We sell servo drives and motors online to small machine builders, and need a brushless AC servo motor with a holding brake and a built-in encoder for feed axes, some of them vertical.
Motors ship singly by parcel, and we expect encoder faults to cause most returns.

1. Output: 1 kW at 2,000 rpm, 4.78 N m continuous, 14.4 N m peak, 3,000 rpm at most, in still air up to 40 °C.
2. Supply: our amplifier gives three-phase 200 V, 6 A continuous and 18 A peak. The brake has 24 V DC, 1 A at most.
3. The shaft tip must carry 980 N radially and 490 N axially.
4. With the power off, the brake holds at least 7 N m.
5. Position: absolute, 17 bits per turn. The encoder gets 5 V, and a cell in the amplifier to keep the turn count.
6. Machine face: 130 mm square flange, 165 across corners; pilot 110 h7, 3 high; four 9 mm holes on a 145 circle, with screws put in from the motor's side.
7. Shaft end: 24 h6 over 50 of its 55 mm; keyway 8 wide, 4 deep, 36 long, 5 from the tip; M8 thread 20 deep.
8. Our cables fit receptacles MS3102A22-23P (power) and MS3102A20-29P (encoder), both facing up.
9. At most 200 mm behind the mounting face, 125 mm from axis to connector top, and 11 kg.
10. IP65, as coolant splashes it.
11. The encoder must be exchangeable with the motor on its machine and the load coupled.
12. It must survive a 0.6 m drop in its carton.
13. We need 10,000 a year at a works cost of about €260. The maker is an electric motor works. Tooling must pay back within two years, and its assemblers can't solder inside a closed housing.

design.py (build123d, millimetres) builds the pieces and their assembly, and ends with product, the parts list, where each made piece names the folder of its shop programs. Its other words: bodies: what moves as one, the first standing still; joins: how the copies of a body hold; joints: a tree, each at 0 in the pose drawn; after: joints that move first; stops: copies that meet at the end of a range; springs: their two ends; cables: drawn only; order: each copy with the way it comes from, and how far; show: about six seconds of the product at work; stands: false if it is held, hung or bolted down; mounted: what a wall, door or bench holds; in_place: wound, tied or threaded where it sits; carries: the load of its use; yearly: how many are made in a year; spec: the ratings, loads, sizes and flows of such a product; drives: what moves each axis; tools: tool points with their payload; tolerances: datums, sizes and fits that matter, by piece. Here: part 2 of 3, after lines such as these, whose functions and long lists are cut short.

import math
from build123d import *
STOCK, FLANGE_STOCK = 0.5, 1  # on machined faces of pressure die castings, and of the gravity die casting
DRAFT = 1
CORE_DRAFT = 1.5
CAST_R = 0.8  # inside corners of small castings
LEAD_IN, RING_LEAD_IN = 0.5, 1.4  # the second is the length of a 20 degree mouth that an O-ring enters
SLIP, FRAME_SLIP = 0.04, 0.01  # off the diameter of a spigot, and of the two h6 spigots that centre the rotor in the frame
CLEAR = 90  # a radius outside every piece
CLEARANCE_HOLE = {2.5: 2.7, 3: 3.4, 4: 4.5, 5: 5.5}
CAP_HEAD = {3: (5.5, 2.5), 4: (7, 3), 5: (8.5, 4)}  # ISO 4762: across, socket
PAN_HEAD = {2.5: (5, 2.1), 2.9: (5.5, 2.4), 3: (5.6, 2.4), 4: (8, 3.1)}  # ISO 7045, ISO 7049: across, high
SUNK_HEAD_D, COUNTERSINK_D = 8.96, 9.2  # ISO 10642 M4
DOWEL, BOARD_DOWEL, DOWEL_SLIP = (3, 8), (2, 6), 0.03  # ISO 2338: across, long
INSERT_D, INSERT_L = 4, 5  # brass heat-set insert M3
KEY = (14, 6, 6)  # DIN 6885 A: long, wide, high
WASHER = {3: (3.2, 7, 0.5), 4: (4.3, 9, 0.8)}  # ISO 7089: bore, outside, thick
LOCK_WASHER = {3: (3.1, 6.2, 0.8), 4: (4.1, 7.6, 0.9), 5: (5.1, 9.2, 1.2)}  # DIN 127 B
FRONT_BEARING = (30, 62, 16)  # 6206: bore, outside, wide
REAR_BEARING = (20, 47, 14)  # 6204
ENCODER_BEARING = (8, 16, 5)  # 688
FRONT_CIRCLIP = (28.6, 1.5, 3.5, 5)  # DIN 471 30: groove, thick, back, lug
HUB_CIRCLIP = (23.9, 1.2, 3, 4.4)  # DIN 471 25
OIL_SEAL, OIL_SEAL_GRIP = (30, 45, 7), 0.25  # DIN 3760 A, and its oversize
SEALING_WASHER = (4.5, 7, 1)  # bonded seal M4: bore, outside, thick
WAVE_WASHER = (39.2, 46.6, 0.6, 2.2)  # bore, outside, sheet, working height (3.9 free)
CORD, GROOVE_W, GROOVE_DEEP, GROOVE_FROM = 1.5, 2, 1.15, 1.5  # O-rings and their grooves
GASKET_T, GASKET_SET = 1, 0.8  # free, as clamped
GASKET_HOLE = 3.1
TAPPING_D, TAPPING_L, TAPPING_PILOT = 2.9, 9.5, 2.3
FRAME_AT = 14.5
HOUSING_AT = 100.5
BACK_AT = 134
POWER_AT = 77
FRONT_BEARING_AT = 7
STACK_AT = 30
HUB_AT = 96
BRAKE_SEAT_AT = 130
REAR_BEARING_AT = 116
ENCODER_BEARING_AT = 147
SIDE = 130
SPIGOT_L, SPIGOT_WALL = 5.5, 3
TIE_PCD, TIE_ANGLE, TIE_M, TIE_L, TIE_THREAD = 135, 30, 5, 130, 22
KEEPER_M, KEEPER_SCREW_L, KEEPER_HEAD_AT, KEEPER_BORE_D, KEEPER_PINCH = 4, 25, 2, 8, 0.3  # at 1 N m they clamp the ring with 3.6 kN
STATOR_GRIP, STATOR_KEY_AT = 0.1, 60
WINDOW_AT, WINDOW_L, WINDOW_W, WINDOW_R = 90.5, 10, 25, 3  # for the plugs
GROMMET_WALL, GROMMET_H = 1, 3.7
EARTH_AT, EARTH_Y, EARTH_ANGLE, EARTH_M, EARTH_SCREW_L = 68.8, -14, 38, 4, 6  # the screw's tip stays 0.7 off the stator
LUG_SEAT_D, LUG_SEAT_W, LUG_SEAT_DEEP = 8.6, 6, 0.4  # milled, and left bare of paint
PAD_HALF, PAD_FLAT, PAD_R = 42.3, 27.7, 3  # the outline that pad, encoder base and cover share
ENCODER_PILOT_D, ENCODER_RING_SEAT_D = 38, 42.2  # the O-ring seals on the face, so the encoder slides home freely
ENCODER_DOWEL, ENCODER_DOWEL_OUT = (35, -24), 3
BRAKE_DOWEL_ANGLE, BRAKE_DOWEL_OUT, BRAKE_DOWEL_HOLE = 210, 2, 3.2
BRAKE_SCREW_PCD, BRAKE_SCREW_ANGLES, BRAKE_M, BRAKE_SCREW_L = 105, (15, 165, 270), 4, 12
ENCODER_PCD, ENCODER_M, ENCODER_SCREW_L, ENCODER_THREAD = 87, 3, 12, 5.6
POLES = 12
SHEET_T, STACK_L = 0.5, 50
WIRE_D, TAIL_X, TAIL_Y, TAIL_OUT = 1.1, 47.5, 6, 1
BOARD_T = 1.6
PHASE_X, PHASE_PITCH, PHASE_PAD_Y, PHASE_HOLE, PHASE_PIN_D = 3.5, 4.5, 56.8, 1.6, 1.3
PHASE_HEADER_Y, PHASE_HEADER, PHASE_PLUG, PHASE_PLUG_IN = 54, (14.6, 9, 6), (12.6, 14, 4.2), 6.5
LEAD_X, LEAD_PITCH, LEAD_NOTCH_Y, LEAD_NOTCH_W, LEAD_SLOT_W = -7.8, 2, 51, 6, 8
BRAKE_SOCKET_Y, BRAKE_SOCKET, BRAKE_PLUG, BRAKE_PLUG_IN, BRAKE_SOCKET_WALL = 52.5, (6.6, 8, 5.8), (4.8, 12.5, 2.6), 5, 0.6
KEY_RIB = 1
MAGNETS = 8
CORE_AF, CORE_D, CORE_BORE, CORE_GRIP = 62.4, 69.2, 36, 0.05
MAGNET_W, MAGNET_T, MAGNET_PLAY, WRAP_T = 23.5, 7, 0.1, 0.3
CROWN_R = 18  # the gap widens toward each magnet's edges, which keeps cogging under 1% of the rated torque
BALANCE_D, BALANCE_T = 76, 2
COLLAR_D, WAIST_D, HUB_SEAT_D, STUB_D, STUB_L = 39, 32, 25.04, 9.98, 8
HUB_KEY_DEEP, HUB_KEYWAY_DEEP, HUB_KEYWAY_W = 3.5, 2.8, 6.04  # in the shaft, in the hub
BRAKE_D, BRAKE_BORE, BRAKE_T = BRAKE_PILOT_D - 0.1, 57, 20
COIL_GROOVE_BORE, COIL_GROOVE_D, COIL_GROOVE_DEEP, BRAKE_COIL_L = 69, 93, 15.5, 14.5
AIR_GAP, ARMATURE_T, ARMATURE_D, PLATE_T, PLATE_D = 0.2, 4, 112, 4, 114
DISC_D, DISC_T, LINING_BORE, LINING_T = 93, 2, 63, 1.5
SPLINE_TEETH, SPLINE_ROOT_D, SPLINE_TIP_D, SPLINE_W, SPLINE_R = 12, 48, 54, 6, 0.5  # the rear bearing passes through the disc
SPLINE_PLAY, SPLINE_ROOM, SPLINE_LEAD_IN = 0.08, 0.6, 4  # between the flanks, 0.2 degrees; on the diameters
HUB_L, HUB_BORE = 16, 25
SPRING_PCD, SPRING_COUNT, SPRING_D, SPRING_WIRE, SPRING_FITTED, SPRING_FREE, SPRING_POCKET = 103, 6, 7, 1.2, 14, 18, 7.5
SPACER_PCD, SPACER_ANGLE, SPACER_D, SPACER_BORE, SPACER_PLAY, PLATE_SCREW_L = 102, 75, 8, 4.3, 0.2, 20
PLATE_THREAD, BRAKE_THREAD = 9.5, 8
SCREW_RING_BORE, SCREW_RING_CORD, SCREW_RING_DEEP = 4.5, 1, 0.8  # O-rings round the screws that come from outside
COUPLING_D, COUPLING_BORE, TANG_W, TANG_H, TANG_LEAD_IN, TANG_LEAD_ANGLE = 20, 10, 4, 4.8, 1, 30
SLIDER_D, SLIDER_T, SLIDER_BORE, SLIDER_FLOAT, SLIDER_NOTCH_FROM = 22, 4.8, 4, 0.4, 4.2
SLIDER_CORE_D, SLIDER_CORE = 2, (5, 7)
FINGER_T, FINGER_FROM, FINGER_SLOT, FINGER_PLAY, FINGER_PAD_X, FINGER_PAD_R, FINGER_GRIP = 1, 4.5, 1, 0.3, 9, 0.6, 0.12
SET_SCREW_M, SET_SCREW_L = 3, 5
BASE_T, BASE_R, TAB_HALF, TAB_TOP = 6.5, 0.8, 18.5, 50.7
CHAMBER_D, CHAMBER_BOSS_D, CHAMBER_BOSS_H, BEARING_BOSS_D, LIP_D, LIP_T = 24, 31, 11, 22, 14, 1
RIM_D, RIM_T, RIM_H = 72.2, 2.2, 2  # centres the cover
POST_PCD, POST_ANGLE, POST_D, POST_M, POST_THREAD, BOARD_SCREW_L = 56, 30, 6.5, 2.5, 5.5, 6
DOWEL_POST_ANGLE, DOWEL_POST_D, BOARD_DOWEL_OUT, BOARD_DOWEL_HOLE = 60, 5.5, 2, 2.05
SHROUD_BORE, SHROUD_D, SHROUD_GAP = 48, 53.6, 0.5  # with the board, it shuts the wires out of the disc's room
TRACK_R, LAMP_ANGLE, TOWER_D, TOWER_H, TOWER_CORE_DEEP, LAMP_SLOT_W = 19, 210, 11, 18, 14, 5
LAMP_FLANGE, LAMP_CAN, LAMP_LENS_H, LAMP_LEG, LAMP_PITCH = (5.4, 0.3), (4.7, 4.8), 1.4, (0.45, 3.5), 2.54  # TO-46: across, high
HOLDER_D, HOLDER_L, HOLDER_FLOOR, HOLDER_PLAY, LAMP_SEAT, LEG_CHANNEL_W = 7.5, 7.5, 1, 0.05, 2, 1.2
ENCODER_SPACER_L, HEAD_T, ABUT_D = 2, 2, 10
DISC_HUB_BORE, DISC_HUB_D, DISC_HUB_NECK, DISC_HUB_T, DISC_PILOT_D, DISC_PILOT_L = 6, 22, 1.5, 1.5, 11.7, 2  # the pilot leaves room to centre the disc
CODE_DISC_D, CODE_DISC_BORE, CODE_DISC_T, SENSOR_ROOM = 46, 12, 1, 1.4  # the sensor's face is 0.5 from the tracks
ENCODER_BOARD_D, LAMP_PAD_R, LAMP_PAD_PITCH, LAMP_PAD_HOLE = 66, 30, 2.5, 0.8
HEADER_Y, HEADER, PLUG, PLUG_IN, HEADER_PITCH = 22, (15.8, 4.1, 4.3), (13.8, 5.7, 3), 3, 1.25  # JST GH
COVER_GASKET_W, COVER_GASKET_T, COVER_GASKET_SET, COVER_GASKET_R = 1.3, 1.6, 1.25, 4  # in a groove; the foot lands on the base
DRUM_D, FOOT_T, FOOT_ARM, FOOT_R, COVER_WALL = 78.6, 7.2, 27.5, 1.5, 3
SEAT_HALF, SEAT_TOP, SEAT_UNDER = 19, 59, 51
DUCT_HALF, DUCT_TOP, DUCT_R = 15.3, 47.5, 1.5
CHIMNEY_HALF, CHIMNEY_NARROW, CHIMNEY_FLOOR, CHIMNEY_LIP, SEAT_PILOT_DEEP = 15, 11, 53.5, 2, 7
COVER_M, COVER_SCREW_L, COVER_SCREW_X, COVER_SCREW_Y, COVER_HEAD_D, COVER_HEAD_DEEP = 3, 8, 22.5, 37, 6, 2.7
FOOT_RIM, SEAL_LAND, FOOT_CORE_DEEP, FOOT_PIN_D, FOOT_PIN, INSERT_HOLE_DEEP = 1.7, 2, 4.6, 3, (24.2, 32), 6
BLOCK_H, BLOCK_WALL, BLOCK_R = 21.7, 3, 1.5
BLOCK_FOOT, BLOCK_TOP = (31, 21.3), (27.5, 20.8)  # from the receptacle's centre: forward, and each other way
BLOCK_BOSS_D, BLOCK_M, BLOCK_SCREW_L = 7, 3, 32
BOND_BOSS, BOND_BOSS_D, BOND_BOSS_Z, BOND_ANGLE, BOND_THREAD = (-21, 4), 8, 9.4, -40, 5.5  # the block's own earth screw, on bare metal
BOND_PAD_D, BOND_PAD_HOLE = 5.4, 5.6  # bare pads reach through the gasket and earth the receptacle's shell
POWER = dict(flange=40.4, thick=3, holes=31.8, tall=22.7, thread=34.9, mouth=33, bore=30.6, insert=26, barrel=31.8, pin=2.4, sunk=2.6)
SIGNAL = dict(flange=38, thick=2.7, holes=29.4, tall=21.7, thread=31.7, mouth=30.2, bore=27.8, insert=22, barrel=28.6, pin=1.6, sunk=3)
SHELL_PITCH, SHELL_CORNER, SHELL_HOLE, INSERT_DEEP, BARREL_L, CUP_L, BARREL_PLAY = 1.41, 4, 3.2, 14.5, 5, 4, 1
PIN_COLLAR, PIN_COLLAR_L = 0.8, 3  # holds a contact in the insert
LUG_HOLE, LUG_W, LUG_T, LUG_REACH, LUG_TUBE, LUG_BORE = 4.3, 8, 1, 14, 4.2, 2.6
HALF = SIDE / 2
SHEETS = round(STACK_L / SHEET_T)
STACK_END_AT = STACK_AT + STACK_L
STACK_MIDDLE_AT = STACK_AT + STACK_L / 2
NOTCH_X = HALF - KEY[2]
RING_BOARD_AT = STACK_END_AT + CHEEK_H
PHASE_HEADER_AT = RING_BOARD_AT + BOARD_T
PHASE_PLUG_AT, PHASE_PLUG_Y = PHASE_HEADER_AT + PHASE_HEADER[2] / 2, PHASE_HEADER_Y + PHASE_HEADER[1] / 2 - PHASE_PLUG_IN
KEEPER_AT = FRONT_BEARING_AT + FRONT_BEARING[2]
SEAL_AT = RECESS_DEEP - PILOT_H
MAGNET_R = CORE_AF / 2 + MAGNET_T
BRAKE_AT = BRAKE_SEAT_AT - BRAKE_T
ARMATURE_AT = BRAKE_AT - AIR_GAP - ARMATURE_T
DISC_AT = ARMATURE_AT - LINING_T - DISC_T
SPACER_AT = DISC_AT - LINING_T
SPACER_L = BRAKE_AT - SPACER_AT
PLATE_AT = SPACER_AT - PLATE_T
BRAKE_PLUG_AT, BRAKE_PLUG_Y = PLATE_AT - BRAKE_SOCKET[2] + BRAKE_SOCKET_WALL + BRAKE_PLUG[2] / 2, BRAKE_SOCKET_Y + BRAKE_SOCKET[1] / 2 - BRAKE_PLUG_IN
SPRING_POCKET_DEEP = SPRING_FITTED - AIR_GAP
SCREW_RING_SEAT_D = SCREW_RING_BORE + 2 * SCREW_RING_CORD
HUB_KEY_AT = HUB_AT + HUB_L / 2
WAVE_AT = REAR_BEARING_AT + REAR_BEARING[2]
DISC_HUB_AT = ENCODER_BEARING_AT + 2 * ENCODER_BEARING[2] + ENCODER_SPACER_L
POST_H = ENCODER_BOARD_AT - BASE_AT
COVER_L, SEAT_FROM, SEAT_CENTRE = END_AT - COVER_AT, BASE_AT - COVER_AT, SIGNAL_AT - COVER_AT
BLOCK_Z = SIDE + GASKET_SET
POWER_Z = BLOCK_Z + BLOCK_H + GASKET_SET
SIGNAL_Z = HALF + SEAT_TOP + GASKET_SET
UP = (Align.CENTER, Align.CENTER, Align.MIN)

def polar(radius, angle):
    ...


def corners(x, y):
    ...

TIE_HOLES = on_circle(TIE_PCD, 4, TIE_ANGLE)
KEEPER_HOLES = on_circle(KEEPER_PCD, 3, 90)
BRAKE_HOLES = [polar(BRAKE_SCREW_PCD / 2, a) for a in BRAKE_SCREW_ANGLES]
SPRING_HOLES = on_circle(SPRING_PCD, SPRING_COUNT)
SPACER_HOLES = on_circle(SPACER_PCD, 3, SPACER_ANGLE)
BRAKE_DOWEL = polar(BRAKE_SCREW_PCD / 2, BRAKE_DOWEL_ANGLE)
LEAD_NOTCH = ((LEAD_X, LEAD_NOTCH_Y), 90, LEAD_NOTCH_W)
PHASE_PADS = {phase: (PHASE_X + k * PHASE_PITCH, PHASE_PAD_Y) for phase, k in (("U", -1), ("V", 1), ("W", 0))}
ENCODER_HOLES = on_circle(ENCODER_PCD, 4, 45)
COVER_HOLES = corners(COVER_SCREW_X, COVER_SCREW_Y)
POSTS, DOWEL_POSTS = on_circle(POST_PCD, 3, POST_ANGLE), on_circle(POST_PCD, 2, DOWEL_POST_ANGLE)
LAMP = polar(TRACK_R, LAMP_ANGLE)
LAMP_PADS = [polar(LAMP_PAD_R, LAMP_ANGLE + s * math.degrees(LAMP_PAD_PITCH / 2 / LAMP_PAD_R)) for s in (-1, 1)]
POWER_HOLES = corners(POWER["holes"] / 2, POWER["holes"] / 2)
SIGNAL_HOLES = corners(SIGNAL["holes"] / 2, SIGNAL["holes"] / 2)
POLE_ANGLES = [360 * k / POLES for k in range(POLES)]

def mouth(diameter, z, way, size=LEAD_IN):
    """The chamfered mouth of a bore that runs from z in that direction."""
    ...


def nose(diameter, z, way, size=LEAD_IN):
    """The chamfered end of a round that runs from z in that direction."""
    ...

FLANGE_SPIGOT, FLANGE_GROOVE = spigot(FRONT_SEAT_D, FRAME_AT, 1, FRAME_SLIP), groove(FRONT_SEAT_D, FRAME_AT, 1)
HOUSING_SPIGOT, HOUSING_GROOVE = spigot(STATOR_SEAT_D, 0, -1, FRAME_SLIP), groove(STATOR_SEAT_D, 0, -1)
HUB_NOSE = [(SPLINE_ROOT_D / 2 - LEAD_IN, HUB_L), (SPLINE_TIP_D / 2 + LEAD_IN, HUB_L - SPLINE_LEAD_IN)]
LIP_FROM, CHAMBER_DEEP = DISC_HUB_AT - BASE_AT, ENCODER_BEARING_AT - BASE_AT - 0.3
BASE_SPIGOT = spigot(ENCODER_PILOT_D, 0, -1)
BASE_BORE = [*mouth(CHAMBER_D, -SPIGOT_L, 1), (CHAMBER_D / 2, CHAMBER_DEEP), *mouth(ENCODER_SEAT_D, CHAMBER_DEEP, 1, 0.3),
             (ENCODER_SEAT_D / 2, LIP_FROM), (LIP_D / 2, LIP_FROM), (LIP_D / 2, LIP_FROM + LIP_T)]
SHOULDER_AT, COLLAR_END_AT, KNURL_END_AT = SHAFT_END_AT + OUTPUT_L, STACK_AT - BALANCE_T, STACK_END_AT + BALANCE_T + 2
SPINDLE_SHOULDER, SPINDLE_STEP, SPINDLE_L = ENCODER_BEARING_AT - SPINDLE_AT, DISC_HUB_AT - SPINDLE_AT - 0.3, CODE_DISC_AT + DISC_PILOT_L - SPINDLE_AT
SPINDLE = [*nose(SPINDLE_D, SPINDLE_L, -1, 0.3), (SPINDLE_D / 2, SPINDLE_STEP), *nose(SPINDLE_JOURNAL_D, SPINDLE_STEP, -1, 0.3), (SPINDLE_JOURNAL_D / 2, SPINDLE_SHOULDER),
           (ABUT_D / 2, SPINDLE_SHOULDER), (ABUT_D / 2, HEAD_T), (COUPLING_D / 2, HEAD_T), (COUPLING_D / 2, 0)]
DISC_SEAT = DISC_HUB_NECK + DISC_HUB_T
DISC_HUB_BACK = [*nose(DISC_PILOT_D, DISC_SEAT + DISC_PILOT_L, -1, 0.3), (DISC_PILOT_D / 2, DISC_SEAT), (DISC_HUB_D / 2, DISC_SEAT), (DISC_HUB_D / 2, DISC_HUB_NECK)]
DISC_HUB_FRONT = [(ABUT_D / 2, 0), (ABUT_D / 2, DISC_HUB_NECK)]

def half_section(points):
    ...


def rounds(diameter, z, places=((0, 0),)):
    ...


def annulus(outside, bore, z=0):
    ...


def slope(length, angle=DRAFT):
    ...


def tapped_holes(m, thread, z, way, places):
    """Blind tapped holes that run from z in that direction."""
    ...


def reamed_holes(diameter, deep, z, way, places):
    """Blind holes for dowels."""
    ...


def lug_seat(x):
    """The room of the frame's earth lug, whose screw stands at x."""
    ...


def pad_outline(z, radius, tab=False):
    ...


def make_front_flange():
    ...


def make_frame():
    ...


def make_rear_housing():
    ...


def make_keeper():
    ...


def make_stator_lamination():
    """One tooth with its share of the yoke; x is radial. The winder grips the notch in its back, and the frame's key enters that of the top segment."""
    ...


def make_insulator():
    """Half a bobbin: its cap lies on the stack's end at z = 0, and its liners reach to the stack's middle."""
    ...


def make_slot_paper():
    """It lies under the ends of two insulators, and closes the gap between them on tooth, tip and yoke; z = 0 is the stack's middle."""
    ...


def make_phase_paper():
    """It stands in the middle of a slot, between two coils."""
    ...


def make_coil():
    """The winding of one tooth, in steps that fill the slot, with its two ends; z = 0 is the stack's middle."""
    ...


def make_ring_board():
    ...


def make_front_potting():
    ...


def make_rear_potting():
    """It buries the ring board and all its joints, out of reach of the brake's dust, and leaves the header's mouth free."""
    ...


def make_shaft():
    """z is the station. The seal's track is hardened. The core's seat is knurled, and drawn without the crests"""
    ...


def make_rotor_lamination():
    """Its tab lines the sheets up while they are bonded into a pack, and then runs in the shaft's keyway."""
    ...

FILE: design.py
def make_magnet():
    with BuildPart() as magnet:
        with BuildSketch() as loaf:
            with Locations((MAGNET_R - CROWN_R, 0)):
                Circle(CROWN_R)
            with Locations((CORE_AF / 2 + MAGNET_T, 0)):
                Rectangle(2 * MAGNET_T, MAGNET_W, mode=Mode.INTERSECT)
            chamfer(loaf.vertices().group_by(Axis.X)[0], 0.4)
        extrude(amount=STACK_L)
    return magnet.part


def make_magnet_wrap():
    """With the resin that fills the valleys between the magnets."""
    with BuildPart() as wrap:
        extrude(annulus(2 * (MAGNET_R + WRAP_T), CORE_D), STACK_L)
        with PolarLocations(0, MAGNETS):
            add(make_magnet(), mode=Mode.SUBTRACT)
    return wrap.part


def make_balance_ring():
    with BuildPart() as ring:
        extrude(annulus(BALANCE_D, CORE_BORE), BALANCE_T)
    return ring.part


# ---- Brake
def make_brake_body():
    """z = 0 is the pole face."""
    with BuildPart() as body:
        extrude(annulus(BRAKE_D, BRAKE_BORE), BRAKE_T)
        chamfer(body.edges().filter_by(GeomType.CIRCLE).group_by(Axis.Z)[-1], LEAD_IN)
        with BuildSketch():
            add(annulus(COIL_GROOVE_D, COIL_GROOVE_BORE))
            with Locations((LEAD_X, (COIL_GROOVE_BORE + COIL_GROOVE_D) / 4)):
                Rectangle(LEAD_SLOT_W, BRAKE_D, align=(Align.CENTER, Align.MIN))
        extrude(amount=COIL_GROOVE_DEEP, mode=Mode.SUBTRACT)
        extrude(rounds(SPRING_POCKET, 0, SPRING_HOLES), SPRING_POCKET_DEEP, mode=Mode.SUBTRACT)
        add(tapped_holes(BRAKE_M, PLATE_THREAD, 0, 1, SPACER_HOLES), mode=Mode.SUBTRACT)
        add(tapped_holes(BRAKE_M, BRAKE_THREAD, BRAKE_T, -1, BRAKE_HOLES), mode=Mode.SUBTRACT)
        extrude(rounds(SCREW_RING_SEAT_D, BRAKE_T, BRAKE_HOLES), -SCREW_RING_DEEP, mode=Mode.SUBTRACT)
        add(reamed_holes(DOWEL[0], DOWEL[1] - BRAKE_DOWEL_OUT, BRAKE_T, -1, [BRAKE_DOWEL]), mode=Mode.SUBTRACT)
    return body.part


def make_brake_coil():
    with BuildPart() as coil:
        extrude(annulus(COIL_GROOVE_D - 0.4, COIL_GROOVE_BORE + 0.2), BRAKE_COIL_L)
    return coil.part


def notched_ring(outside, notches):
    """A brake plate's outline, with notches (place, angle, width) open to the rim."""
    with BuildSketch() as plate:
        Circle(outside / 2)
        for place, angle, width in notches:
            with Locations(Location(place, angle)), Locations((width, 0)):
                SlotCenterToCenter(2 * width, width, mode=Mode.SUBTRACT)
        fillet(plate.vertices().filter_by(lambda v: math.hypot(v.X, v.Y) > outside / 2 - 0.01 and abs(v.Y) > 1), 1.5)
        Circle(BRAKE_BORE / 2, mode=Mode.SUBTRACT)
    return plate.sketch


def make_brake_armature():
    """It slides on the three spacers, which take the brake's torque."""
    guides = [(place, SPACER_ANGLE + 120 * k, SPACER_D + SPACER_PLAY) for k, place in enumerate(SPACER_HOLES)]
    with BuildPart() as armature:
        extrude(notched_ring(ARMATURE_D, [*guides, LEAD_NOTCH]), ARMATURE_T)
    return armature.part


def make_brake_plate():
    with BuildPart() as plate:
        extrude(notched_ring(PLATE_D, [LEAD_NOTCH]), PLATE_T)
        with Locations(*SPACER_HOLES), Locations(FORWARD):
            CounterSinkHole(CLEARANCE_HOLE[BRAKE_M] / 2, COUNTERSINK_D / 2, counter_sink_angle=90)
    return plate.part


def spline(root, tip, width):
    with BuildSketch() as outline:
        Circle(root / 2)
        with PolarLocations(0, SPLINE_TEETH):
            Rectangle(tip / 2, width, align=(Align.MIN, Align.CENTER))
        fillet(outline.vertices(), SPLINE_R)
    return outline.sketch


def make_brake_disc(stock=0):
    """stock is what the punch leaves for the broach."""
    with BuildPart() as disc:
        with BuildSketch():
            Circle(DISC_D / 2)
            add(spline(SPLINE_ROOT_D + SPLINE_ROOM - stock, SPLINE_TIP_D + SPLINE_ROOM - stock, SPLINE_W + SPLINE_PLAY - stock), mode=Mode.SUBTRACT)
        extrude(amount=DISC_T)
    return disc.part


def make_brake_lining():
    with BuildPart() as lining:
        extrude(annulus(DISC_D, LINING_BORE), LINING_T)
    return lining.part


def make_brake_hub():
    with BuildPart() as hub:
        with BuildSketch():
            add(spline(SPLINE_ROOT_D, SPLINE_TIP_D, SPLINE_W))
            Circle(HUB_BORE / 2, mode=Mode.SUBTRACT)
            Rectangle(HUB_KEYWAY_W, HUB_BORE / 2 + HUB_KEYWAY_DEEP, align=(Align.CENTER, Align.MIN), mode=Mode.SUBTRACT)
        extrude(amount=HUB_L)
        revolve(half_section([*HUB_NOSE, (HUB_NOSE[1][0], HUB_L)]), Axis.Z, mode=Mode.SUBTRACT)
        for z, way in ((0, 1), (HUB_L, -1)):
            revolve(half_section([(0, z), *mouth(HUB_BORE, z, way), (0, z + way * LEAD_IN)]), Axis.Z, mode=Mode.SUBTRACT)
    return hub.part


def make_brake_spacer():
    """It sets the air gap. Sets are sorted by length in steps of 0.02, to suit the lined disc; one length is drawn"""
    with BuildPart() as spacer:
        extrude(annulus(SPACER_D, SPACER_BORE), SPACER_L)
    return spacer.part


def make_brake_spring():
    with BuildPart() as spring:
        extrude(annulus(SPRING_D, SPRING_D - 2 * SPRING_WIRE), SPRING_FITTED)
    return spring.part


# ---- Coupling and encoder
def tangs():
    """The pair of a coupling half, along x, with a lead-in at their tips."""
    flank = [(TANG_W / 2, 0), (TANG_W / 2, TANG_H - TANG_LEAD_IN), (TANG_W / 2 - slope(TANG_LEAD_IN, TANG_LEAD_ANGLE), TANG_H)]
    with BuildPart() as pair:
        with BuildSketch(Plane.YZ):
            Polygon(*flank, *[(-y, z) for y, z in flank[::-1]], align=None)
        extrude(amount=COUPLING_D, both=True)
        extrude(annulus(COUPLING_D, COUPLING_BORE), TANG_H, mode=Mode.INTERSECT)
    return pair.part


def make_coupling_hub():
    with BuildPart() as hub:
        revolve(half_section([*mouth(COUPLING_BORE, 0, 1)[::-1], *nose(COUPLING_D, 0, 1, 0.3), (COUPLING_D / 2, STUB_L), (COUPLING_BORE / 2, STUB_L)]), Axis.Z)
        with Locations((0, 0, STUB_L)):
            add(tangs())
        with BuildSketch(Plane.XZ):
            with Locations((0, STUB_L / 2)):
                Circle(SET_SCREW_M / 2)
        extrude(amount=-COUPLING_D, mode=Mode.SUBTRACT)
    return hub.part


def make_coupling_slider():
    """In each of its four greased notches a finger springs the tang against the solid flank, so that heat and wear leave no backlash.
    The fingers are drawn unbent. They hold 60 N mm; the encoder asks 15 at the motor's peak torque."""
    flank = TANG_W / 2
    with BuildSketch() as notch:
        with Locations((SLIDER_NOTCH_FROM, -flank)):
            Rectangle(SLIDER_D / 2, TANG_W + FINGER_PLAY, align=(Align.MIN, Align.MIN))
        with Locations((FINGER_PAD_X, flank - FINGER_GRIP + FINGER_PAD_R)):
            Circle(FINGER_PAD_R, mode=Mode.SUBTRACT)
        with Locations((FINGER_FROM + SLIDER_D / 4, flank + FINGER_PLAY + FINGER_T + FINGER_SLOT / 2)):
            SlotOverall(SLIDER_D / 2, FINGER_SLOT)
        with Locations(SLIDER_CORE):
            Circle(SLIDER_CORE_D / 2)
    with BuildPart() as slider:
        with BuildSketch():
            add(annulus(SLIDER_D, SLIDER_BORE))
            with PolarLocations(0, 4):
                add(notch.sketch, mode=Mode.SUBTRACT)
        extrude(amount=SLIDER_T)
    return slider.part


def make_encoder_shaft():
    with BuildPart() as shaft:
        revolve(half_section([(0, SPINDLE_L), *SPINDLE, (0, 0)]), Axis.Z)
        with Locations(Rot(0, 180, 90)):
            add(tangs())
    return shaft.part


def make_encoder_spacer():
    with BuildPart() as spacer:
        extrude(annulus(ENCODER_BEARING[1] - SLIP, LIP_D), ENCODER_SPACER_L)
    return spacer.part


def make_disc_hub():
    with BuildPart() as hub:
        revolve(half_section([*mouth(DISC_HUB_BORE, 0, 1, 0.3)[::-1], *DISC_HUB_FRONT, *DISC_HUB_BACK[::-1], (DISC_HUB_BORE / 2, DISC_SEAT + DISC_PILOT_L)]), Axis.Z)
    return hub.part


def make_code_disc():
    with BuildPart() as disc:
        extrude(annulus(CODE_DISC_D, CODE_DISC_BORE), CODE_DISC_T)
        chamfer(disc.edges().filter_by(GeomType.CIRCLE), 0.2)
    return disc.part


def cover_seal(width, z):
    """A band along the middle of the land round the cover's hollow."""
    outlines = []
    for grow in ((SEAL_LAND + width) / 2, (SEAL_LAND - width) / 2):
        with BuildSketch() as outline:
            Circle(DRUM_D / 2 - COVER_WALL + grow)
            RectangleRounded(2 * (DUCT_HALF + grow), DUCT_TOP + grow, DUCT_R + grow, align=(Align.CENTER, Align.MIN))
            fillet(outline.vertices().filter_by(lambda v: 0 < v.Y < DUCT_TOP - DUCT_R - 1 and abs(v.X) < TAB_HALF), COVER_GASKET_R - grow)
        outlines.append(outline.sketch)
    with BuildSketch(Plane.XY.offset(z)) as seal:
        add(outlines[0])
        add(outlines[1], mode=Mode.SUBTRACT)
    return seal.sketch


def encoder_base_casting():
    top, shroud_h = LIP_FROM + LIP_T, POST_H - SHROUD_GAP - BASE_T
    with BuildPart() as casting:
        extrude(pad_outline(-STOCK, BASE_R, tab=True), BASE_T + STOCK, taper=DRAFT)
        extrude(rounds(ENCODER_PILOT_D + 3 * STOCK, -STOCK), -SPIGOT_L, taper=2)
        revolve(half_section([(RIM_D / 2, BASE_T), (RIM_D / 2 - 0.2, BASE_T + RIM_H), (RIM_D / 2 - RIM_T + 0.2, BASE_T + RIM_H), (RIM_D / 2 - RIM_T, BASE_T)]), Axis.Z)
        extrude(rounds(CHAMBER_BOSS_D, BASE_T), CHAMBER_BOSS_H - BASE_T, taper=3)
        extrude(rounds(BEARING_BOSS_D + 1, CHAMBER_BOSS_H), top - CHAMBER_BOSS_H, taper=2)
        revolve(half_section([(SHROUD_D / 2, BASE_T), (SHROUD_D / 2 - slope(shroud_h), BASE_T + shroud_h), (SHROUD_BORE / 2 + slope(shroud_h, CORE_DRAFT), BASE_T + shroud_h),
                              (SHROUD_BORE / 2, BASE_T)]), Axis.Z)
        for diameter, places in ((POST_D, POSTS), (DOWEL_POST_D, DOWEL_POSTS)):
            extrude(rounds(diameter + 1, BASE_T, places), POST_H + STOCK - BASE_T, taper=CORE_DRAFT)
        fillet(casting.edges().filter_by_position(Axis.Z, BASE_T, BASE_T).filter_by(lambda e: math.hypot((e @ 0.5).X, (e @ 0.5).Y) < RIM_D / 2 - 1), CAST_R)
        with BuildSketch(Plane.XY.offset(BASE_T)), Locations(Location(LAMP, LAMP_ANGLE)):
            Circle(TOWER_D / 2)
            Rectangle(SHROUD_BORE / 2 + 1.5 - TRACK_R, TOWER_D, align=(Align.MIN, Align.CENTER))
        extrude(amount=TOWER_H - BASE_T, taper=2)
        extrude(rounds(HOLDER_D - 2 * STOCK, TOWER_H, [LAMP]), -TOWER_CORE_DEEP, taper=2, mode=Mode.SUBTRACT)
        extrude(cover_seal(SEAL_LAND, BASE_T), -COVER_GASKET_SET, mode=Mode.SUBTRACT)
        chamber, seat, lip = (d / 2 - STOCK for d in (CHAMBER_D, ENCODER_BEARING[1], LIP_D))
        revolve(half_section([(0, -SPIGOT_L - STOCK), (chamber + 0.1, -SPIGOT_L - STOCK), (chamber - 0.4, CHAMBER_DEEP - STOCK), (seat + 0.1, CHAMBER_DEEP - STOCK),
                              (seat - 0.3, LIP_FROM - STOCK), (lip, LIP_FROM - STOCK), (lip - 0.1, top), (0, top)]), Axis.Z, mode=Mode.SUBTRACT)
    return casting.part


def make_encoder_base():
    with BuildPart() as base:
        add(encoder_base_casting())
        revolve(half_section([*BASE_BORE, (LIP_D / 2, POST_H), (CLEAR, POST_H), (CLEAR, 0), *BASE_SPIGOT]), Axis.Z, mode=Mode.INTERSECT)
        extrude(rounds(CLEARANCE_HOLE[ENCODER_M], 0, ENCODER_HOLES), BASE_T, mode=Mode.SUBTRACT)
        extrude(rounds(CLEARANCE_HOLE[COVER_M], 0, COVER_HOLES), BASE_T, mode=Mode.SUBTRACT)
        extrude(rounds(COVER_HEAD_D, 0, COVER_HOLES), COVER_HEAD_DEEP, mode=Mode.SUBTRACT)
        add(reamed_holes(DOWEL[0] + DOWEL_SLIP, ENCODER_DOWEL_OUT + LEAD_IN, 0, 1, [ENCODER_DOWEL]), mode=Mode.SUBTRACT)
        add(tapped_holes(POST_M, POST_THREAD, POST_H, -1, POSTS), mode=Mode.SUBTRACT)
        add(reamed_holes(BOARD_DOWEL[0], BOARD_DOWEL[1] - BOARD_DOWEL_OUT, POST_H, -1, DOWEL_POSTS), mode=Mode.SUBTRACT)
        with BuildSketch(Plane.XY.offset(POST_H)), Locations(Location(LAMP, LAMP_ANGLE)):
            Circle(HOLDER_D / 2)
            Rectangle(TOWER_D, LAMP_SLOT_W, align=(Align.MIN, Align.CENTER))
        extrude(amount=TOWER_H - HOLDER_L - POST_H, mode=Mode.SUBTRACT)
    return base.part


def make_lamp_holder():
    """It keeps the lamp's can, legs and joints off the base; each leg has a channel, open toward +x for its wire."""
    with BuildPart() as holder:
        extrude(rounds(HOLDER_D - HOLDER_PLAY, HOLDER_L), -HOLDER_L, taper=DRAFT / 2)
        extrude(rounds(LAMP_FLANGE[0] + HOLDER_PLAY, HOLDER_L), -LAMP_SEAT, mode=Mode.SUBTRACT)
        with BuildSketch(Plane.XY.offset(HOLDER_L)):
            with Locations((HOLDER_D / 2, LAMP_PITCH / 2), (HOLDER_D / 2, -LAMP_PITCH / 2)):
                SlotCenterToCenter(HOLDER_D, LEG_CHANNEL_W)
        extrude(amount=HOLDER_FLOOR - HOLDER_L, taper=DRAFT / 2, mode=Mode.SUBTRACT)
    return holder.part


def make_encoder_board():
    with BuildPart() as board:
        extrude(rounds(ENCODER_BOARD_D, 0), BOARD_T)
        extrude(rounds(CLEARANCE_HOLE[POST_M], 0, POSTS), BOARD_T, mode=Mode.SUBTRACT)
        extrude(rounds(BOARD_DOWEL_HOLE, 0, DOWEL_POSTS), BOARD_T, mode=Mode.SUBTRACT)
        extrude(rounds(LAMP_PAD_HOLE, 0, LAMP_PADS), BOARD_T, mode=Mode.SUBTRACT)
    return board.part


def cover_room():
    """What the core forms inside the drum."""
    deep = COVER_L - COVER_WALL
    with BuildPart() as room:
        extrude(rounds(DRUM_D - 2 * COVER_WALL, 0), deep, taper=DRAFT)
        with BuildSketch():
            with Locations((0, DUCT_TOP / 2)):
                RectangleRounded(2 * DUCT_HALF, DUCT_TOP, DUCT_R)
        extrude(amount=deep, taper=DRAFT)
    return room.part


def cover_chimney():
    """What the slide forms in the receptacle's seat: the room for its barrel and wires, and four pilot holes."""
    seat = Plane(origin=(0, SEAT_TOP, SEAT_CENTRE), x_dir=(0, 0, 1), z_dir=(0, 1, 0))
    front, lip, back = SEAT_FROM + COVER_WALL - SEAT_CENTRE, CHIMNEY_LIP - SEAT_CENTRE, COVER_L - COVER_WALL - SEAT_CENTRE - 0.3
    with BuildPart() as chimney:
        with BuildSketch(seat):
            with Locations(((front + back) / 2, 0)):
                RectangleRounded(back - front, 2 * CHIMNEY_NARROW, 1.5)
        extrude(amount=CHIMNEY_FLOOR - SEAT_TOP, taper=DRAFT)
        with BuildSketch(seat):
            with Locations(((lip + back) / 2, 0)):
                RectangleRounded(back - lip, 2 * CHIMNEY_NARROW, 1.5)
        extrude(amount=DUCT_TOP - 1 - SEAT_TOP, taper=DRAFT)
        with BuildSketch(seat):
            RectangleRounded(2 * (-lip - 0.5), 2 * CHIMNEY_HALF, 1.5)
        extrude(amount=DUCT_TOP - 1 - SEAT_TOP, taper=DRAFT)
        with BuildSketch(seat):
            with Locations(*SIGNAL_HOLES):
                Circle(TAPPING_PILOT / 2 + 0.05)
        extrude(amount=-SEAT_PILOT_DEEP + 0.5, taper=DRAFT / 2)
    return chimney.part


def cover_pockets():
    """They core out the foot, outside the land that seals."""
    across = 2 * (PAD_HALF - FOOT_RIM)
    with BuildSketch() as pockets:
        Rectangle(across, 2 * (FOOT_ARM - FOOT_RIM))
        Rectangle(2 * (COVER_SCREW_X - INSERT_D), across / 2, align=(Align.CENTER, Align.MAX))
        Circle(DRUM_D / 2 - COVER_WALL + SEAL_LAND, mode=Mode.SUBTRACT)
        fillet(pockets.vertices(), 0.8)
        add(rounds(FOOT_PIN_D, 0, corners(*FOOT_PIN)))
    return pockets.sketch


def cover_skin():
    """The cover's outside; z = 0 is the face of its foot."""
    narrow = SEAT_HALF - slope(COVER_L - SEAT_FROM)
    with BuildPart() as skin:
        with BuildSketch(Plane.XZ):
            Polygon((-SEAT_HALF, SEAT_FROM), (SEAT_HALF, SEAT_FROM), (narrow, COVER_L), (-narrow, COVER_L), align=None)
        extrude(amount=-SEAT_TOP)
        with BuildSketch(Plane.YZ):  # the seat reaches forward over the base's tab
            Polygon((0, SEAT_FROM), (SEAT_UNDER + slope(-SEAT_FROM), SEAT_FROM), (SEAT_UNDER, 0), (0, 0), align=None)
        extrude(amount=SEAT_HALF, both=True, mode=Mode.SUBTRACT)
        extrude(rounds(DRUM_D, 0), COVER_L, taper=DRAFT)
        for size in ((2 * PAD_HALF, 2 * FOOT_ARM), (2 * FOOT_ARM, 2 * PAD_HALF)):
            with BuildSketch():
                RectangleRounded(*size, FOOT_R)
            extrude(amount=FOOT_T, taper=DRAFT)
        fillet(skin.edges().group_by(Axis.Z)[-1].filter_by(GeomType.CIRCLE), 1)
    return skin.part


def make_encoder_cover():
    with BuildPart() as cover:
        add(cover_skin())
        add(cover_room(), mode=Mode.SUBTRACT)
        add(cover_chimney(), mode=Mode.SUBTRACT)
        extrude(rounds(INSERT_D, 0, COVER_HOLES), INSERT_HOLE_DEEP, mode=Mode.SUBTRACT)
        extrude(cover_pockets(), FOOT_CORE_DEEP, taper=DRAFT, mode=Mode.SUBTRACT)
    return cover.part


def make_cover_gasket():
    with BuildPart() as gasket:
        extrude(cover_seal(COVER_GASKET_W, 0), COVER_GASKET_T)
    return gasket.part


# ---- Connector block and gaskets: z is up, x along the motor, the origin under the receptacle's centre
def block_outline(size, z, inset=0):
    forward, half = (side - inset for side in size)
    with BuildSketch(Plane.XY.offset(z)) as outline:
        with Locations(((half - forward) / 2, 0)):
            RectangleRounded(forward + half, 2 * half, BLOCK_R)
    return outline.sketch


def block_room(size, z, boss):
    """The hollow, less four bosses that grow out of its walls."""
    forward, half = size[0] - BLOCK_WALL, size[1] - BLOCK_WALL
    with BuildSketch(Plane.XY.offset(z)) as room:
        with Locations(((half - forward) / 2, 0)):
            Rectangle(forward + half, 2 * half)
        for x, y in POWER_HOLES:
            long = 2 * boss if x > 0 else boss
            with Locations((x + (long - boss) / 2, y + math.copysign(boss / 2, y))):
                RectangleRounded(long, 2 * boss, boss / 2 - 0.5, mode=Mode.SUBTRACT)
        fillet(room.vertices().filter_by(lambda v: max(v.X, abs(v.Y)) > half - 0.01), BLOCK_R)
    return room.sketch

def connector_block_casting():
    ceiling = BLOCK_H - BLOCK_WALL
    with BuildPart() as casting:
        loft([block_outline(BLOCK_FOOT, 0), block_outline(BLOCK_TOP, BLOCK_H)], ruled=True)
        loft([block_room(BLOCK_FOOT, 0, BLOCK_BOSS_D), block_room(BLOCK_TOP, ceiling, BLOCK_BOSS_D + 1)], ruled=True, mode=Mode.SUBTRACT)
        with BuildSketch(Plane.XY.offset(BOND_BOSS_Z - STOCK)), Locations(BOND_BOSS):  # it grows out of the front wall
            Circle(BOND_BOSS_D / 2)
            Rectangle(BLOCK_TOP[0] - 1 + BOND_BOSS[0], BOND_BOSS_D, align=(Align.MAX, Align.CENTER))
        extrude(amount=ceiling - BOND_BOSS_Z + STOCK, taper=-CORE_DRAFT)
        fillet(casting.edges().filter_by_position(Axis.Z, ceiling, ceiling), CAST_R)
        extrude(rounds(BOND_PAD_D, BLOCK_H, POWER_HOLES), GASKET_SET, taper=3)
        extrude(rounds(POWER["barrel"] + BARREL_PLAY + 0.4, BLOCK_H), -BLOCK_WALL, taper=3, mode=Mode.SUBTRACT)
    return casting.part


def make_connector_block():
    with BuildPart() as block:
        add(connector_block_casting())
        extrude(rounds(CLEARANCE_HOLE[BLOCK_M], 0, POWER_HOLES), BLOCK_H + GASKET_SET, mode=Mode.SUBTRACT)
        extrude(rounds(LUG_SEAT_D, BOND_BOSS_Z, [BOND_BOSS]), -STOCK, mode=Mode.SUBTRACT)
        add(tapped_holes(EARTH_M, BOND_THREAD, BOND_BOSS_Z, 1, [BOND_BOSS]), mode=Mode.SUBTRACT)
    return block.part


def make_block_gasket():
    """Its collar lines the frame's window, as a grommet for the leads."""
    window = (WINDOW_AT - POWER_AT, 0)
    with BuildPart() as gasket:
        with BuildSketch():
            add(block_outline(BLOCK_FOOT, 0))
            add(lug_seat(EARTH_AT - POWER_AT), mode=Mode.SUBTRACT)
            add(rounds(GASKET_HOLE, 0, POWER_HOLES), mode=Mode.SUBTRACT)
        extrude(amount=GASKET_T)
        with BuildSketch(), Locations(window):
            RectangleRounded(WINDOW_L, WINDOW_W, WINDOW_R)
        extrude(amount=-GROMMET_H)
        with BuildSketch(Plane.XY.offset(GASKET_T)), Locations(window):
            RectangleRounded(WINDOW_L - 2 * GROMMET_WALL, WINDOW_W - 2 * GROMMET_WALL, WINDOW_R - GROMMET_WALL)
        extrude(amount=-GASKET_T - GROMMET_H, mode=Mode.SUBTRACT)
    return gasket.part


def make_receptacle_gasket(shell, hole):
    side = shell["holes"] + GASKET_HOLE + 6.1
    with BuildPart() as gasket:
        with BuildSketch():
            RectangleRounded(side, side, SHELL_CORNER)
            Circle((shell["barrel"] + BARREL_PLAY) / 2, mode=Mode.SUBTRACT)
            add(rounds(hole, 0, corners(shell["holes"] / 2, shell["holes"] / 2)), mode=Mode.SUBTRACT)
        extrude(amount=GASKET_T)
    return gasket.part


# ---- Bought parts
def make_receptacle(shell, cavities, pins):
    """Shell and insert; z = 0 is the back of the flange, and the key points to -x."""
    crest, top, floor = shell["thread"] / 2, shell["tall"], shell["tall"] - INSERT_DEEP
    start = shell["thick"] + 2.5
    turns = [start + k * SHELL_PITCH for k in range(int((top - 2.5 - start) / SHELL_PITCH))]
    thread = [p for z in turns for p in ((crest - 0.6, z), (crest, z + 0.4 * SHELL_PITCH), (crest, z + 0.6 * SHELL_PITCH))]
    with BuildPart() as receptacle:
        with BuildSketch():
            RectangleRounded(shell["flange"], shell["flange"], SHELL_CORNER)
            add(rounds(SHELL_HOLE, 0, corners(shell["holes"] / 2, shell["holes"] / 2)), mode=Mode.SUBTRACT)
        extrude(amount=shell["thick"])
        revolve(half_section([(0, -BARREL_L), (shell["barrel"] / 2, -BARREL_L), (shell["barrel"] / 2, 0), (crest + 0.3, 0), (crest + 0.3, shell["thick"] + 1), (crest - 0.6, shell["thick"] + 1),
                              *thread, (shell["mouth"] / 2, turns[-1] + SHELL_PITCH), *nose(shell["mouth"], top, -1, 0.3)[::-1], *mouth(shell["bore"], top, -1, 0.3),
                              (shell["bore"] / 2, floor + 0.8), (shell["insert"] / 2, floor + 0.8), (shell["insert"] / 2, floor), (0, floor)]), Axis.Z)
        with Locations((-shell["bore"] / 2, 0, floor)):
            Box(2.2, 1.8, INSERT_DEEP - 1.5, align=UP)
        extrude(rounds(shell["pin"] + 0.8, floor, cavities), -1, mode=Mode.SUBTRACT)
        extrude(rounds(shell["pin"], floor, pins), -floor - BARREL_L, mode=Mode.SUBTRACT)
        extrude(rounds(shell["pin"] + PIN_COLLAR, 0, pins), PIN_COLLAR_L, mode=Mode.SUBTRACT)
    return receptacle.part


def make_contact(shell):
    """A pin with its solder cup, at the height at which it stands in the receptacle."""
    r, end = shell["pin"] / 2, -BARREL_L - CUP_L
    with BuildPart() as contact:
        extrude(rounds(2 * r, end), shell["tall"] - shell["sunk"] - end)
        fillet(contact.edges().group_by(Axis.Z)[-1], 0.8 * r)
        extrude(rounds(2 * r + PIN_COLLAR, 0), PIN_COLLAR_L)
        extrude(rounds(2 * r + 0.6, end), CUP_L)
        extrude(rounds(2 * r - 0.2, end), CUP_L - 1, mode=Mode.SUBTRACT)
    return contact.part


def keyed_socket(size, plug, plug_in, plug_z):
    """It opens toward +y; the rib in its mouth keys the plug."""
    with BuildPart() as socket:
        Box(*size, align=UP)
        with Locations((0, size[1] / 2, plug_z)):
            Box(plug[0], 2 * plug_in, plug[2], mode=Mode.SUBTRACT)
        with Locations(((plug[0] - KEY_RIB) / 2, 0, plug_z - plug[2] / 2)):
            Box(KEY_RIB, size[1], KEY_RIB, align=UP)
    return socket.part


def make_header():
    return keyed_socket(HEADER, PLUG, PLUG_IN, HEADER[2] / 2)


def make_phase_header():
    with BuildPart() as header:
        add(keyed_socket(PHASE_HEADER, PHASE_PLUG, PHASE_PLUG_IN, PHASE_HEADER[2] / 2))
        extrude(rounds(PHASE_PIN_D, 0, [(x - PHASE_X, y - PHASE_HEADER_Y) for x, y in PHASE_PADS.values()]), -BOARD_T - TAIL_OUT)
    return header.part


def make_brake_socket():
    """Its stem, through which the coil's leads come, sits in the notch of the brake plate."""
    with BuildPart() as socket:
        add(keyed_socket(BRAKE_SOCKET, BRAKE_PLUG, BRAKE_PLUG_IN, BRAKE_SOCKET_WALL + BRAKE_PLUG[2] / 2))
        extrude(rounds(LEAD_NOTCH_W - 0.1, BRAKE_SOCKET[2], [(0, LEAD_NOTCH_Y - BRAKE_SOCKET_Y)]), PLATE_T)
    return socket.part


def make_plug(size, plug_in):
    with BuildPart() as plug:
        Box(*size, align=(Align.CENTER, Align.MIN, Align.CENTER))
        with Locations(((size[0] - KEY_RIB) / 2, 0, -size[2] / 2)):
            Box(KEY_RIB, 2 * plug_in, KEY_RIB, align=UP, mode=Mode.SUBTRACT)
    return plug.part


def make_lamp():
    """A point source in a can, behind the lens that makes its light parallel."""
    with BuildPart() as lamp:
        Cylinder(LAMP_CAN[0] / 2 - 0.3, LAMP_CAN[1] + LAMP_LENS_H, align=UP)
        fillet(lamp.edges().group_by(Axis.Z)[-1], LAMP_LENS_H - 0.1)
        for across, high in (LAMP_FLANGE, LAMP_CAN):
            Cylinder(across / 2, high, align=UP)
        extrude(rounds(LAMP_LEG[0], 0, [(0, LAMP_PITCH / 2), (0, -LAMP_PITCH / 2)]), -LAMP_LEG[1])
    return lamp.part


def make_earth_lug():
    with BuildPart() as lug:
        with BuildSketch():
            Circle(LUG_W / 2)
            Rectangle(LUG_W, LUG_TUBE, align=(Align.MIN, Align.CENTER))
            Circle(LUG_HOLE / 2, mode=Mode.SUBTRACT)
        extrude(amount=LUG_T)
        with BuildSketch(Plane.YZ.offset(LUG_REACH)):
            with Locations((0, LUG_TUBE / 2 + 0.1)):
                Circle(LUG_TUBE / 2 - 0.05)
                Circle(LUG_BORE / 2, mode=Mode.SUBTRACT)
        extrude(amount=-LUG_REACH / 2)
    return lug.part


def ball_row(bore, outside):
    """Pitch radius and ball radius of a deep-groove bearing."""
    return (bore + outside) / 4, 0.14 * (outside - bore)


def make_inner_ring(bore, outside, wide):
    pitch, ball = ball_row(bore, outside)
    edge, shoulder = wide / 16, pitch - 0.65 * ball
    with BuildPart() as ring:
        revolve(half_section([*mouth(bore, 0, 1, edge), *mouth(bore, wide, -1, edge)[::-1], (shoulder, wide), (shoulder, 0)]), Axis.Z)
        with Locations((0, 0, wide / 2)):
            Torus(pitch, ball + 0.02, mode=Mode.SUBTRACT)
    return ring.part


def make_outer_ring(bore, outside, wide):
    """With its two shields, which lie a little under its faces, and its row of balls drawn as one ring"""
    pitch, ball = ball_row(bore, outside)
    edge, shoulder, recess, shield = wide / 16, pitch + 0.65 * ball, 0.3, wide / 10
    with BuildPart() as ring:
        revolve(half_section([(shoulder, 0), *nose(outside, 0, 1, edge), *nose(outside, wide, -1, edge)[::-1], (shoulder, wide)]), Axis.Z)
        for z in (recess, wide - recess - shield):
            extrude(annulus(2 * shoulder, 2 * (pitch - 0.65 * ball + 0.3), z), shield)
        with Locations((0, 0, wide / 2)):
            Torus(pitch, ball)
    return ring.part


def make_oil_seal():
    """The air side lies on z = 0; the garter spring sits behind the lip."""
    r, h, w = OIL_SEAL[0] / 2, (OIL_SEAL[1] - OIL_SEAL[0]) / 2, OIL_SEAL[2]
    rim = 1 + OIL_SEAL_GRIP / 2 / h
    case = [(0.93, 0), (rim, 0.1), (rim, 0.9), (0.93, 1), (0.76, 1), (0.72, 0.95), (0.72, 0.28)]
    lip = [(0.3, 0.28), (0.25, 0.42), (0.3, 0.56), (0.3, 0.76), (0.36, 0.8), (0.36, 0.88), (0.3, 0.95), (0.23, 0.95), (-0.03, 0.72), (0.2, 0.28), (0.22, 0)]
    with BuildPart() as seal:
        revolve(half_section([(r + a * h, b * w) for a, b in case] + [(r + a * w, b * w) for a, b in lip]), Axis.Z)
        with Locations((0, 0, 0.66 * w)):
            Torus(r + 0.34 * w, 0.07 * w)
    return seal.part


def make_o_ring(root, cord=CORD):
    """As stretched onto the root of its groove."""
    with BuildPart() as ring:
        Torus(root + cord / 2, cord / 2)
    return ring.part


def make_circlip(groove_d, thick, back, lug):
    inner, gap, lug_w = groove_d / 2, 4.2, 4
    across = (gap + lug_w) / 2
    with BuildPart() as clip:
        with BuildSketch():
            with Locations((0, 0.2 * back)):
                Circle(inner + 0.8 * back)
            with Locations((-across, -0.6 * inner), (across, -0.6 * inner)):
                Rectangle(lug_w, inner + lug, align=(Align.CENTER, Align.MAX))
            Circle(inner + lug, mode=Mode.INTERSECT)
            Circle(inner, mode=Mode.SUBTRACT)
            Rectangle(gap, 2 * (inner + lug), align=(Align.CENTER, Align.MAX), mode=Mode.SUBTRACT)
            down = math.sqrt((inner + lug - 2) ** 2 - across**2)
            with Locations((-across, -down), (across, -down)):
                Circle(1, mode=Mode.SUBTRACT)
        extrude(amount=thick)
    return clip.part


def make_wave_washer():
    bore, outside, sheet, high = WAVE_WASHER
    wave = (high - sheet) / 2
    rims = [Edge.make_spline([(*polar(d / 2, a), wave + wave * math.cos(math.radians(3 * a))) for a in range(0, 360, 10)], periodic=True) for d in (bore, outside)]
    with BuildPart() as washer:
        extrude(Face.make_surface_from_curves(*rims), amount=sheet, dir=(0, 0, 1))
    return washer.part


def make_key():
    with BuildPart() as key:
        with BuildSketch():
            SlotOverall(*KEY[:2])
        extrude(amount=KEY[2])
    return key.part


def make_dowel(diameter, length):
    with BuildPart() as dowel:
        Cylinder(diameter / 2, length, align=UP)
        chamfer(dowel.edges().filter_by(GeomType.CIRCLE), diameter / 10)
    return dowel.part


def make_insert():
    with BuildPart() as insert:
        extrude(annulus(INSERT_D, COVER_M), -INSERT_L)
    return insert.part


def make_countersunk_screw(m, length):
    with BuildPart() as screw:
        revolve(half_section([(0, -length), *nose(m, -length, 1, 0.12 * m), (m / 2, (m - SUNK_HEAD_D) / 2), (SUNK_HEAD_D / 2, 0), (0, 0)]), Axis.Z)
        with BuildSketch():
            RegularPolygon(1.25, 6, major_radius=False)
        extrude(amount=-0.45 * m, mode=Mode.SUBTRACT)
    return screw.part


def make_cap_screw(m, length):
    across, socket = CAP_HEAD[m]
    with BuildPart() as screw:
        revolve(half_section([(0, -length), *nose(m, -length, 1, 0.12 * m), (m / 2, 0), (across / 2, 0), *nose(across, m, -1, 0.08 * m)[::-1], (0, m)]), Axis.Z)
        with BuildSketch(Plane.XY.offset(m)):
            RegularPolygon(socket / 2, 6, major_radius=False)
        extrude(amount=-0.55 * m, mode=Mode.SUBTRACT)
    return screw.part


def make_pan_screw(m, length, point=0.12):
    across, high = PAN_HEAD[m]
    with BuildPart() as screw:
        Cylinder(across / 2, high, align=UP)
        fillet(screw.edges().group_by(Axis.Z)[-1], 0.55 * high)
        revolve(half_section([(0, -length), *nose(m, -length, 1, point * m), (m / 2, 0), (0, 0)]), Axis.Z)
        for plane in (Plane.XZ, Plane.YZ):
            with BuildSketch(plane):
                Polygon((-0.1 * m, 0.3 * high), (0.1 * m, 0.3 * high), (0.55 * m, high), (-0.55 * m, high), align=None)
            extrude(amount=0.12 * m, both=True, mode=Mode.SUBTRACT)
    return screw.part


def make_set_screw():
    with BuildPart() as screw:
        revolve(half_section([(0, -SET_SCREW_L), *nose(SET_SCREW_M, -SET_SCREW_L, 1, 0.36), (SET_SCREW_M / 2, 0), (0, 0)]), Axis.Z)
        with BuildSketch():
            RegularPolygon(0.75, 6, major_radius=False)
        extrude(amount=-2, mode=Mode.SUBTRACT)
    return screw.part


def make_washer(bore, outside, thick):
    with BuildPart() as washer:
        extrude(annulus(outside, bore), thick)
    return washer.part


def make_lock_washer(m):
    bore, outside, thick = LOCK_WASHER[m]
    with BuildPart() as washer:
        extrude(annulus(outside, bore), thick)
        with Locations(Location((outside / 2, 0, thick / 2), (30, 0, 0))):
            Box(outside * 0.8, 0.3, 4 * thick, mode=Mode.SUBTRACT)
    return washer.part


# ---- Places in the product: the shaft lies along x and points to -x
AXIS = Plane(origin=(0, 0, HALF), x_dir=(0, 1, 0), z_dir=(1, 0, 0)).location
FORWARD = Rot(180, 0, 0)  # turns a piece's z toward the shaft's end
UPRIGHT = Rot(-90, 0, 0)  # turns a piece's z toward the connectors
EARTH_SEATS = [Pos(EARTH_AT, EARTH_Y, SIDE - LUG_SEAT_DEEP) * Rot(0, 0, EARTH_ANGLE),  # on the frame
               Pos(POWER_AT + BOND_BOSS[0], BOND_BOSS[1], BLOCK_Z + BOND_BOSS_Z) * Rot(0, 0, BOND_ANGLE) * Rot(180, 0, 0)]  # under the block's boss


def at(station, place=(0, 0), angle=0):
    return AXIS * Pos(*place, station) * Rot(0, 0, angle)


def point(station, place=(0, 0)):
    return [station, place[0], HALF + place[1]]


if __name__ == "__main__":
    stator_lamination, insulator, coil = make_stator_lamination(), make_insulator(), make_coil()
    slot_paper, phase_paper = make_slot_paper(), make_phase_paper()
    rotor_lamination, magnet, balance_ring = make_rotor_lamination(), make_magnet(), make_balance_ring()
    lining, spacer, spring = make_brake_lining(), make_brake_spacer(), make_brake_spring()
    small_inner, small_outer = make_inner_ring(*ENCODER_BEARING), make_outer_ring(*ENCODER_BEARING)
    power_contact, signal_contact = make_contact(POWER), make_contact(SIGNAL)
    tie_bolt, keeper_screw, plate_screw = make_cap_screw(TIE_M, TIE_L), make_cap_screw(KEEPER_M, KEEPER_SCREW_L), make_countersunk_screw(BRAKE_M, PLATE_SCREW_L)
    brake_screw, encoder_screw = make_cap_screw(BRAKE_M, BRAKE_SCREW_L), make_cap_screw(ENCODER_M, ENCODER_SCREW_L)
    block_screw, board_screw = make_pan_screw(BLOCK_M, BLOCK_SCREW_L), make_pan_screw(POST_M, BOARD_SCREW_L)
    signal_screw, cover_screw = make_pan_screw(TAPPING_D, TAPPING_L, 0.4), make_pan_screw(COVER_M, COVER_SCREW_L)
    key, dowel, board_dowel, insert = make_key(), make_dowel(*DOWEL), make_dowel(*BOARD_DOWEL), make_insert()
    earth_lug, earth_screw = make_earth_lug(), make_pan_screw(EARTH_M, EARTH_SCREW_L)
    washer, lock = {m: make_washer(*WASHER[m]) for m in WASHER}, {m: make_lock_washer(m) for m in LOCK_WASHER}
    sealing_washer, screw_ring = make_washer(*SEALING_WASHER), make_o_ring(SCREW_RING_BORE / 2, SCREW_RING_CORD)
    small_bearings_at = (ENCODER_BEARING_AT, DISC_HUB_AT - ENCODER_BEARING[2])
    power_face, signal_face, gasket_sink = POWER_Z + POWER["thick"], SIGNAL_Z + SIGNAL["thick"], (GASKET_T + GASKET_SET) / 2
    assembly = Compound(children=[
        at(0) * make_front_flange(),  # Front flange-1
        at(FRAME_AT) * make_frame(),  # Frame-1
        at(HOUSING_AT) * make_rear_housing(),  # Rear housing-1
        at(sum(FLANGE_GROOVE[1:]) / 2) * make_o_ring(FLANGE_GROOVE[0]),  # Front O-ring-1
        at(HOUSING_AT + sum(HOUSING_GROOVE[1:]) / 2) * make_o_ring(HOUSING_GROOVE[0]),  # Rear O-ring-1
        *[at(BACK_AT, p) * lock[TIE_M] for p in TIE_HOLES],  # Tie lock washer
        *[at(BACK_AT + LOCK_WASHER[TIE_M][2], p) * tie_bolt for p in TIE_HOLES],  # Tie bolt
        at(SEAL_AT) * make_oil_seal(),  # Oil seal-1
        at(FRONT_BEARING_AT) * make_inner_ring(*FRONT_BEARING),  # Front bearing inner-1
        at(FRONT_BEARING_AT) * make_outer_ring(*FRONT_BEARING),  # Front bearing outer-1
        at(FRONT_BEARING_AT - FRONT_CIRCLIP[1]) * make_circlip(*FRONT_CIRCLIP),  # Bearing circlip-1
        at(KEEPER_AT) * make_keeper(),  # Keeper-1
        *[at(KEEPER_HEAD_AT, p) * sealing_washer for p in KEEPER_HOLES],  # Keeper seal
        *[at(KEEPER_HEAD_AT, p) * FORWARD * keeper_screw for p in KEEPER_HOLES],  # Keeper screw
        at(REAR_BEARING_AT) * make_inner_ring(*REAR_BEARING),  # Rear bearing inner-1
        at(REAR_BEARING_AT) * make_outer_ring(*REAR_BEARING),  # Rear bearing outer-1
        at(WAVE_AT) * make_wave_washer(),  # Wave washer-1
        *[at(STACK_AT + k * SHEET_T, angle=a) * stator_lamination for a in POLE_ANGLES for k in range(SHEETS)],  # Stator lamination
        *[place * insulator for a in POLE_ANGLES for place in (at(STACK_AT, angle=a), at(STACK_END_AT, angle=a) * FORWARD)],  # Insulator
        *[at(STACK_MIDDLE_AT, angle=a) * side * slot_paper for a in POLE_ANGLES for side in (Pos(), FORWARD)],  # Slot paper
        *[at(STACK_MIDDLE_AT, angle=a) * coil for a in POLE_ANGLES],  # Stator coil
        *[at(STACK_MIDDLE_AT, angle=a + 180 / POLES) * phase_paper for a in POLE_ANGLES],  # Phase paper
        at(RING_BOARD_AT) * make_ring_board(),  # Ring board-1
        at(PHASE_HEADER_AT, (PHASE_X, PHASE_HEADER_Y)) * make_phase_header(),  # Phase header-1
        at(PHASE_PLUG_AT, (PHASE_X, PHASE_PLUG_Y)) * make_plug(PHASE_PLUG, PHASE_PLUG_IN),  # Phase plug-1
        at(0) * make_front_potting(),  # Front potting-1
        at(0) * make_rear_potting(),  # Rear potting-1
        Pos(STATOR_KEY_AT, 0, HALF + NOTCH_X) * key,  # Stator key-1
        at(0) * make_shaft(),  # Shaft-1
        *[at(STACK_AT + k * SHEET_T) * rotor_lamination for k in range(SHEETS)],  # Rotor lamination
        *[at(station) * balance_ring for station in (COLLAR_END_AT, STACK_END_AT)],  # Balance ring
        *[at(STACK_AT, angle=360 * k / MAGNETS) * magnet for k in range(MAGNETS)],  # Rotor magnet
        at(STACK_AT) * make_magnet_wrap(),  # Magnet wrap-1
        at(HUB_KEY_AT, (0, HUB_SEAT_D / 2 - HUB_KEY_DEEP)) * UPRIGHT * Rot(0, 0, 90) * key,  # Hub key-1
        at(HUB_AT) * make_brake_hub(),  # Brake hub-1
        at(HUB_AT + HUB_L) * make_circlip(*HUB_CIRCLIP),  # Hub circlip-1
        at(DISC_AT) * make_brake_disc(),  # Brake disc-1
        *[at(station) * lining for station in (SPACER_AT, DISC_AT + DISC_T)],  # Brake lining
        at(BRAKE_AT) * make_brake_body(),  # Brake body-1
        at(BRAKE_AT + COIL_GROOVE_DEEP - BRAKE_COIL_L) * make_brake_coil(),  # Brake coil-1
        at(ARMATURE_AT) * make_brake_armature(),  # Brake armature-1
        *[at(BRAKE_AT - AIR_GAP, p) * spring for p in SPRING_HOLES],  # Brake spring
        *[at(SPACER_AT, p) * spacer for p in SPACER_HOLES],  # Brake spacer
        at(PLATE_AT) * make_brake_plate(),  # Brake plate-1
        *[at(PLATE_AT + (COUNTERSINK_D - SUNK_HEAD_D) / 2, p) * FORWARD * plate_screw for p in SPACER_HOLES],  # Plate screw
        at(PLATE_AT - BRAKE_SOCKET[2], (LEAD_X, BRAKE_SOCKET_Y)) * make_brake_socket(),  # Brake socket-1
        at(BRAKE_PLUG_AT, (LEAD_X, BRAKE_PLUG_Y)) * make_plug(BRAKE_PLUG, BRAKE_PLUG_IN),  # Brake plug-1
        at(BRAKE_SEAT_AT + BRAKE_DOWEL_OUT - DOWEL[1], BRAKE_DOWEL) * dowel,  # Brake dowel-1
        *[at(BRAKE_SEAT_AT - SCREW_RING_DEEP / 2, p) * screw_ring for p in BRAKE_HOLES],  # Brake O-ring
        *[at(BACK_AT, p) * washer[BRAKE_M] for p in BRAKE_HOLES],  # Brake washer
        *[at(BACK_AT + WASHER[BRAKE_M][2], p) * lock[BRAKE_M] for p in BRAKE_HOLES],  # Brake lock washer
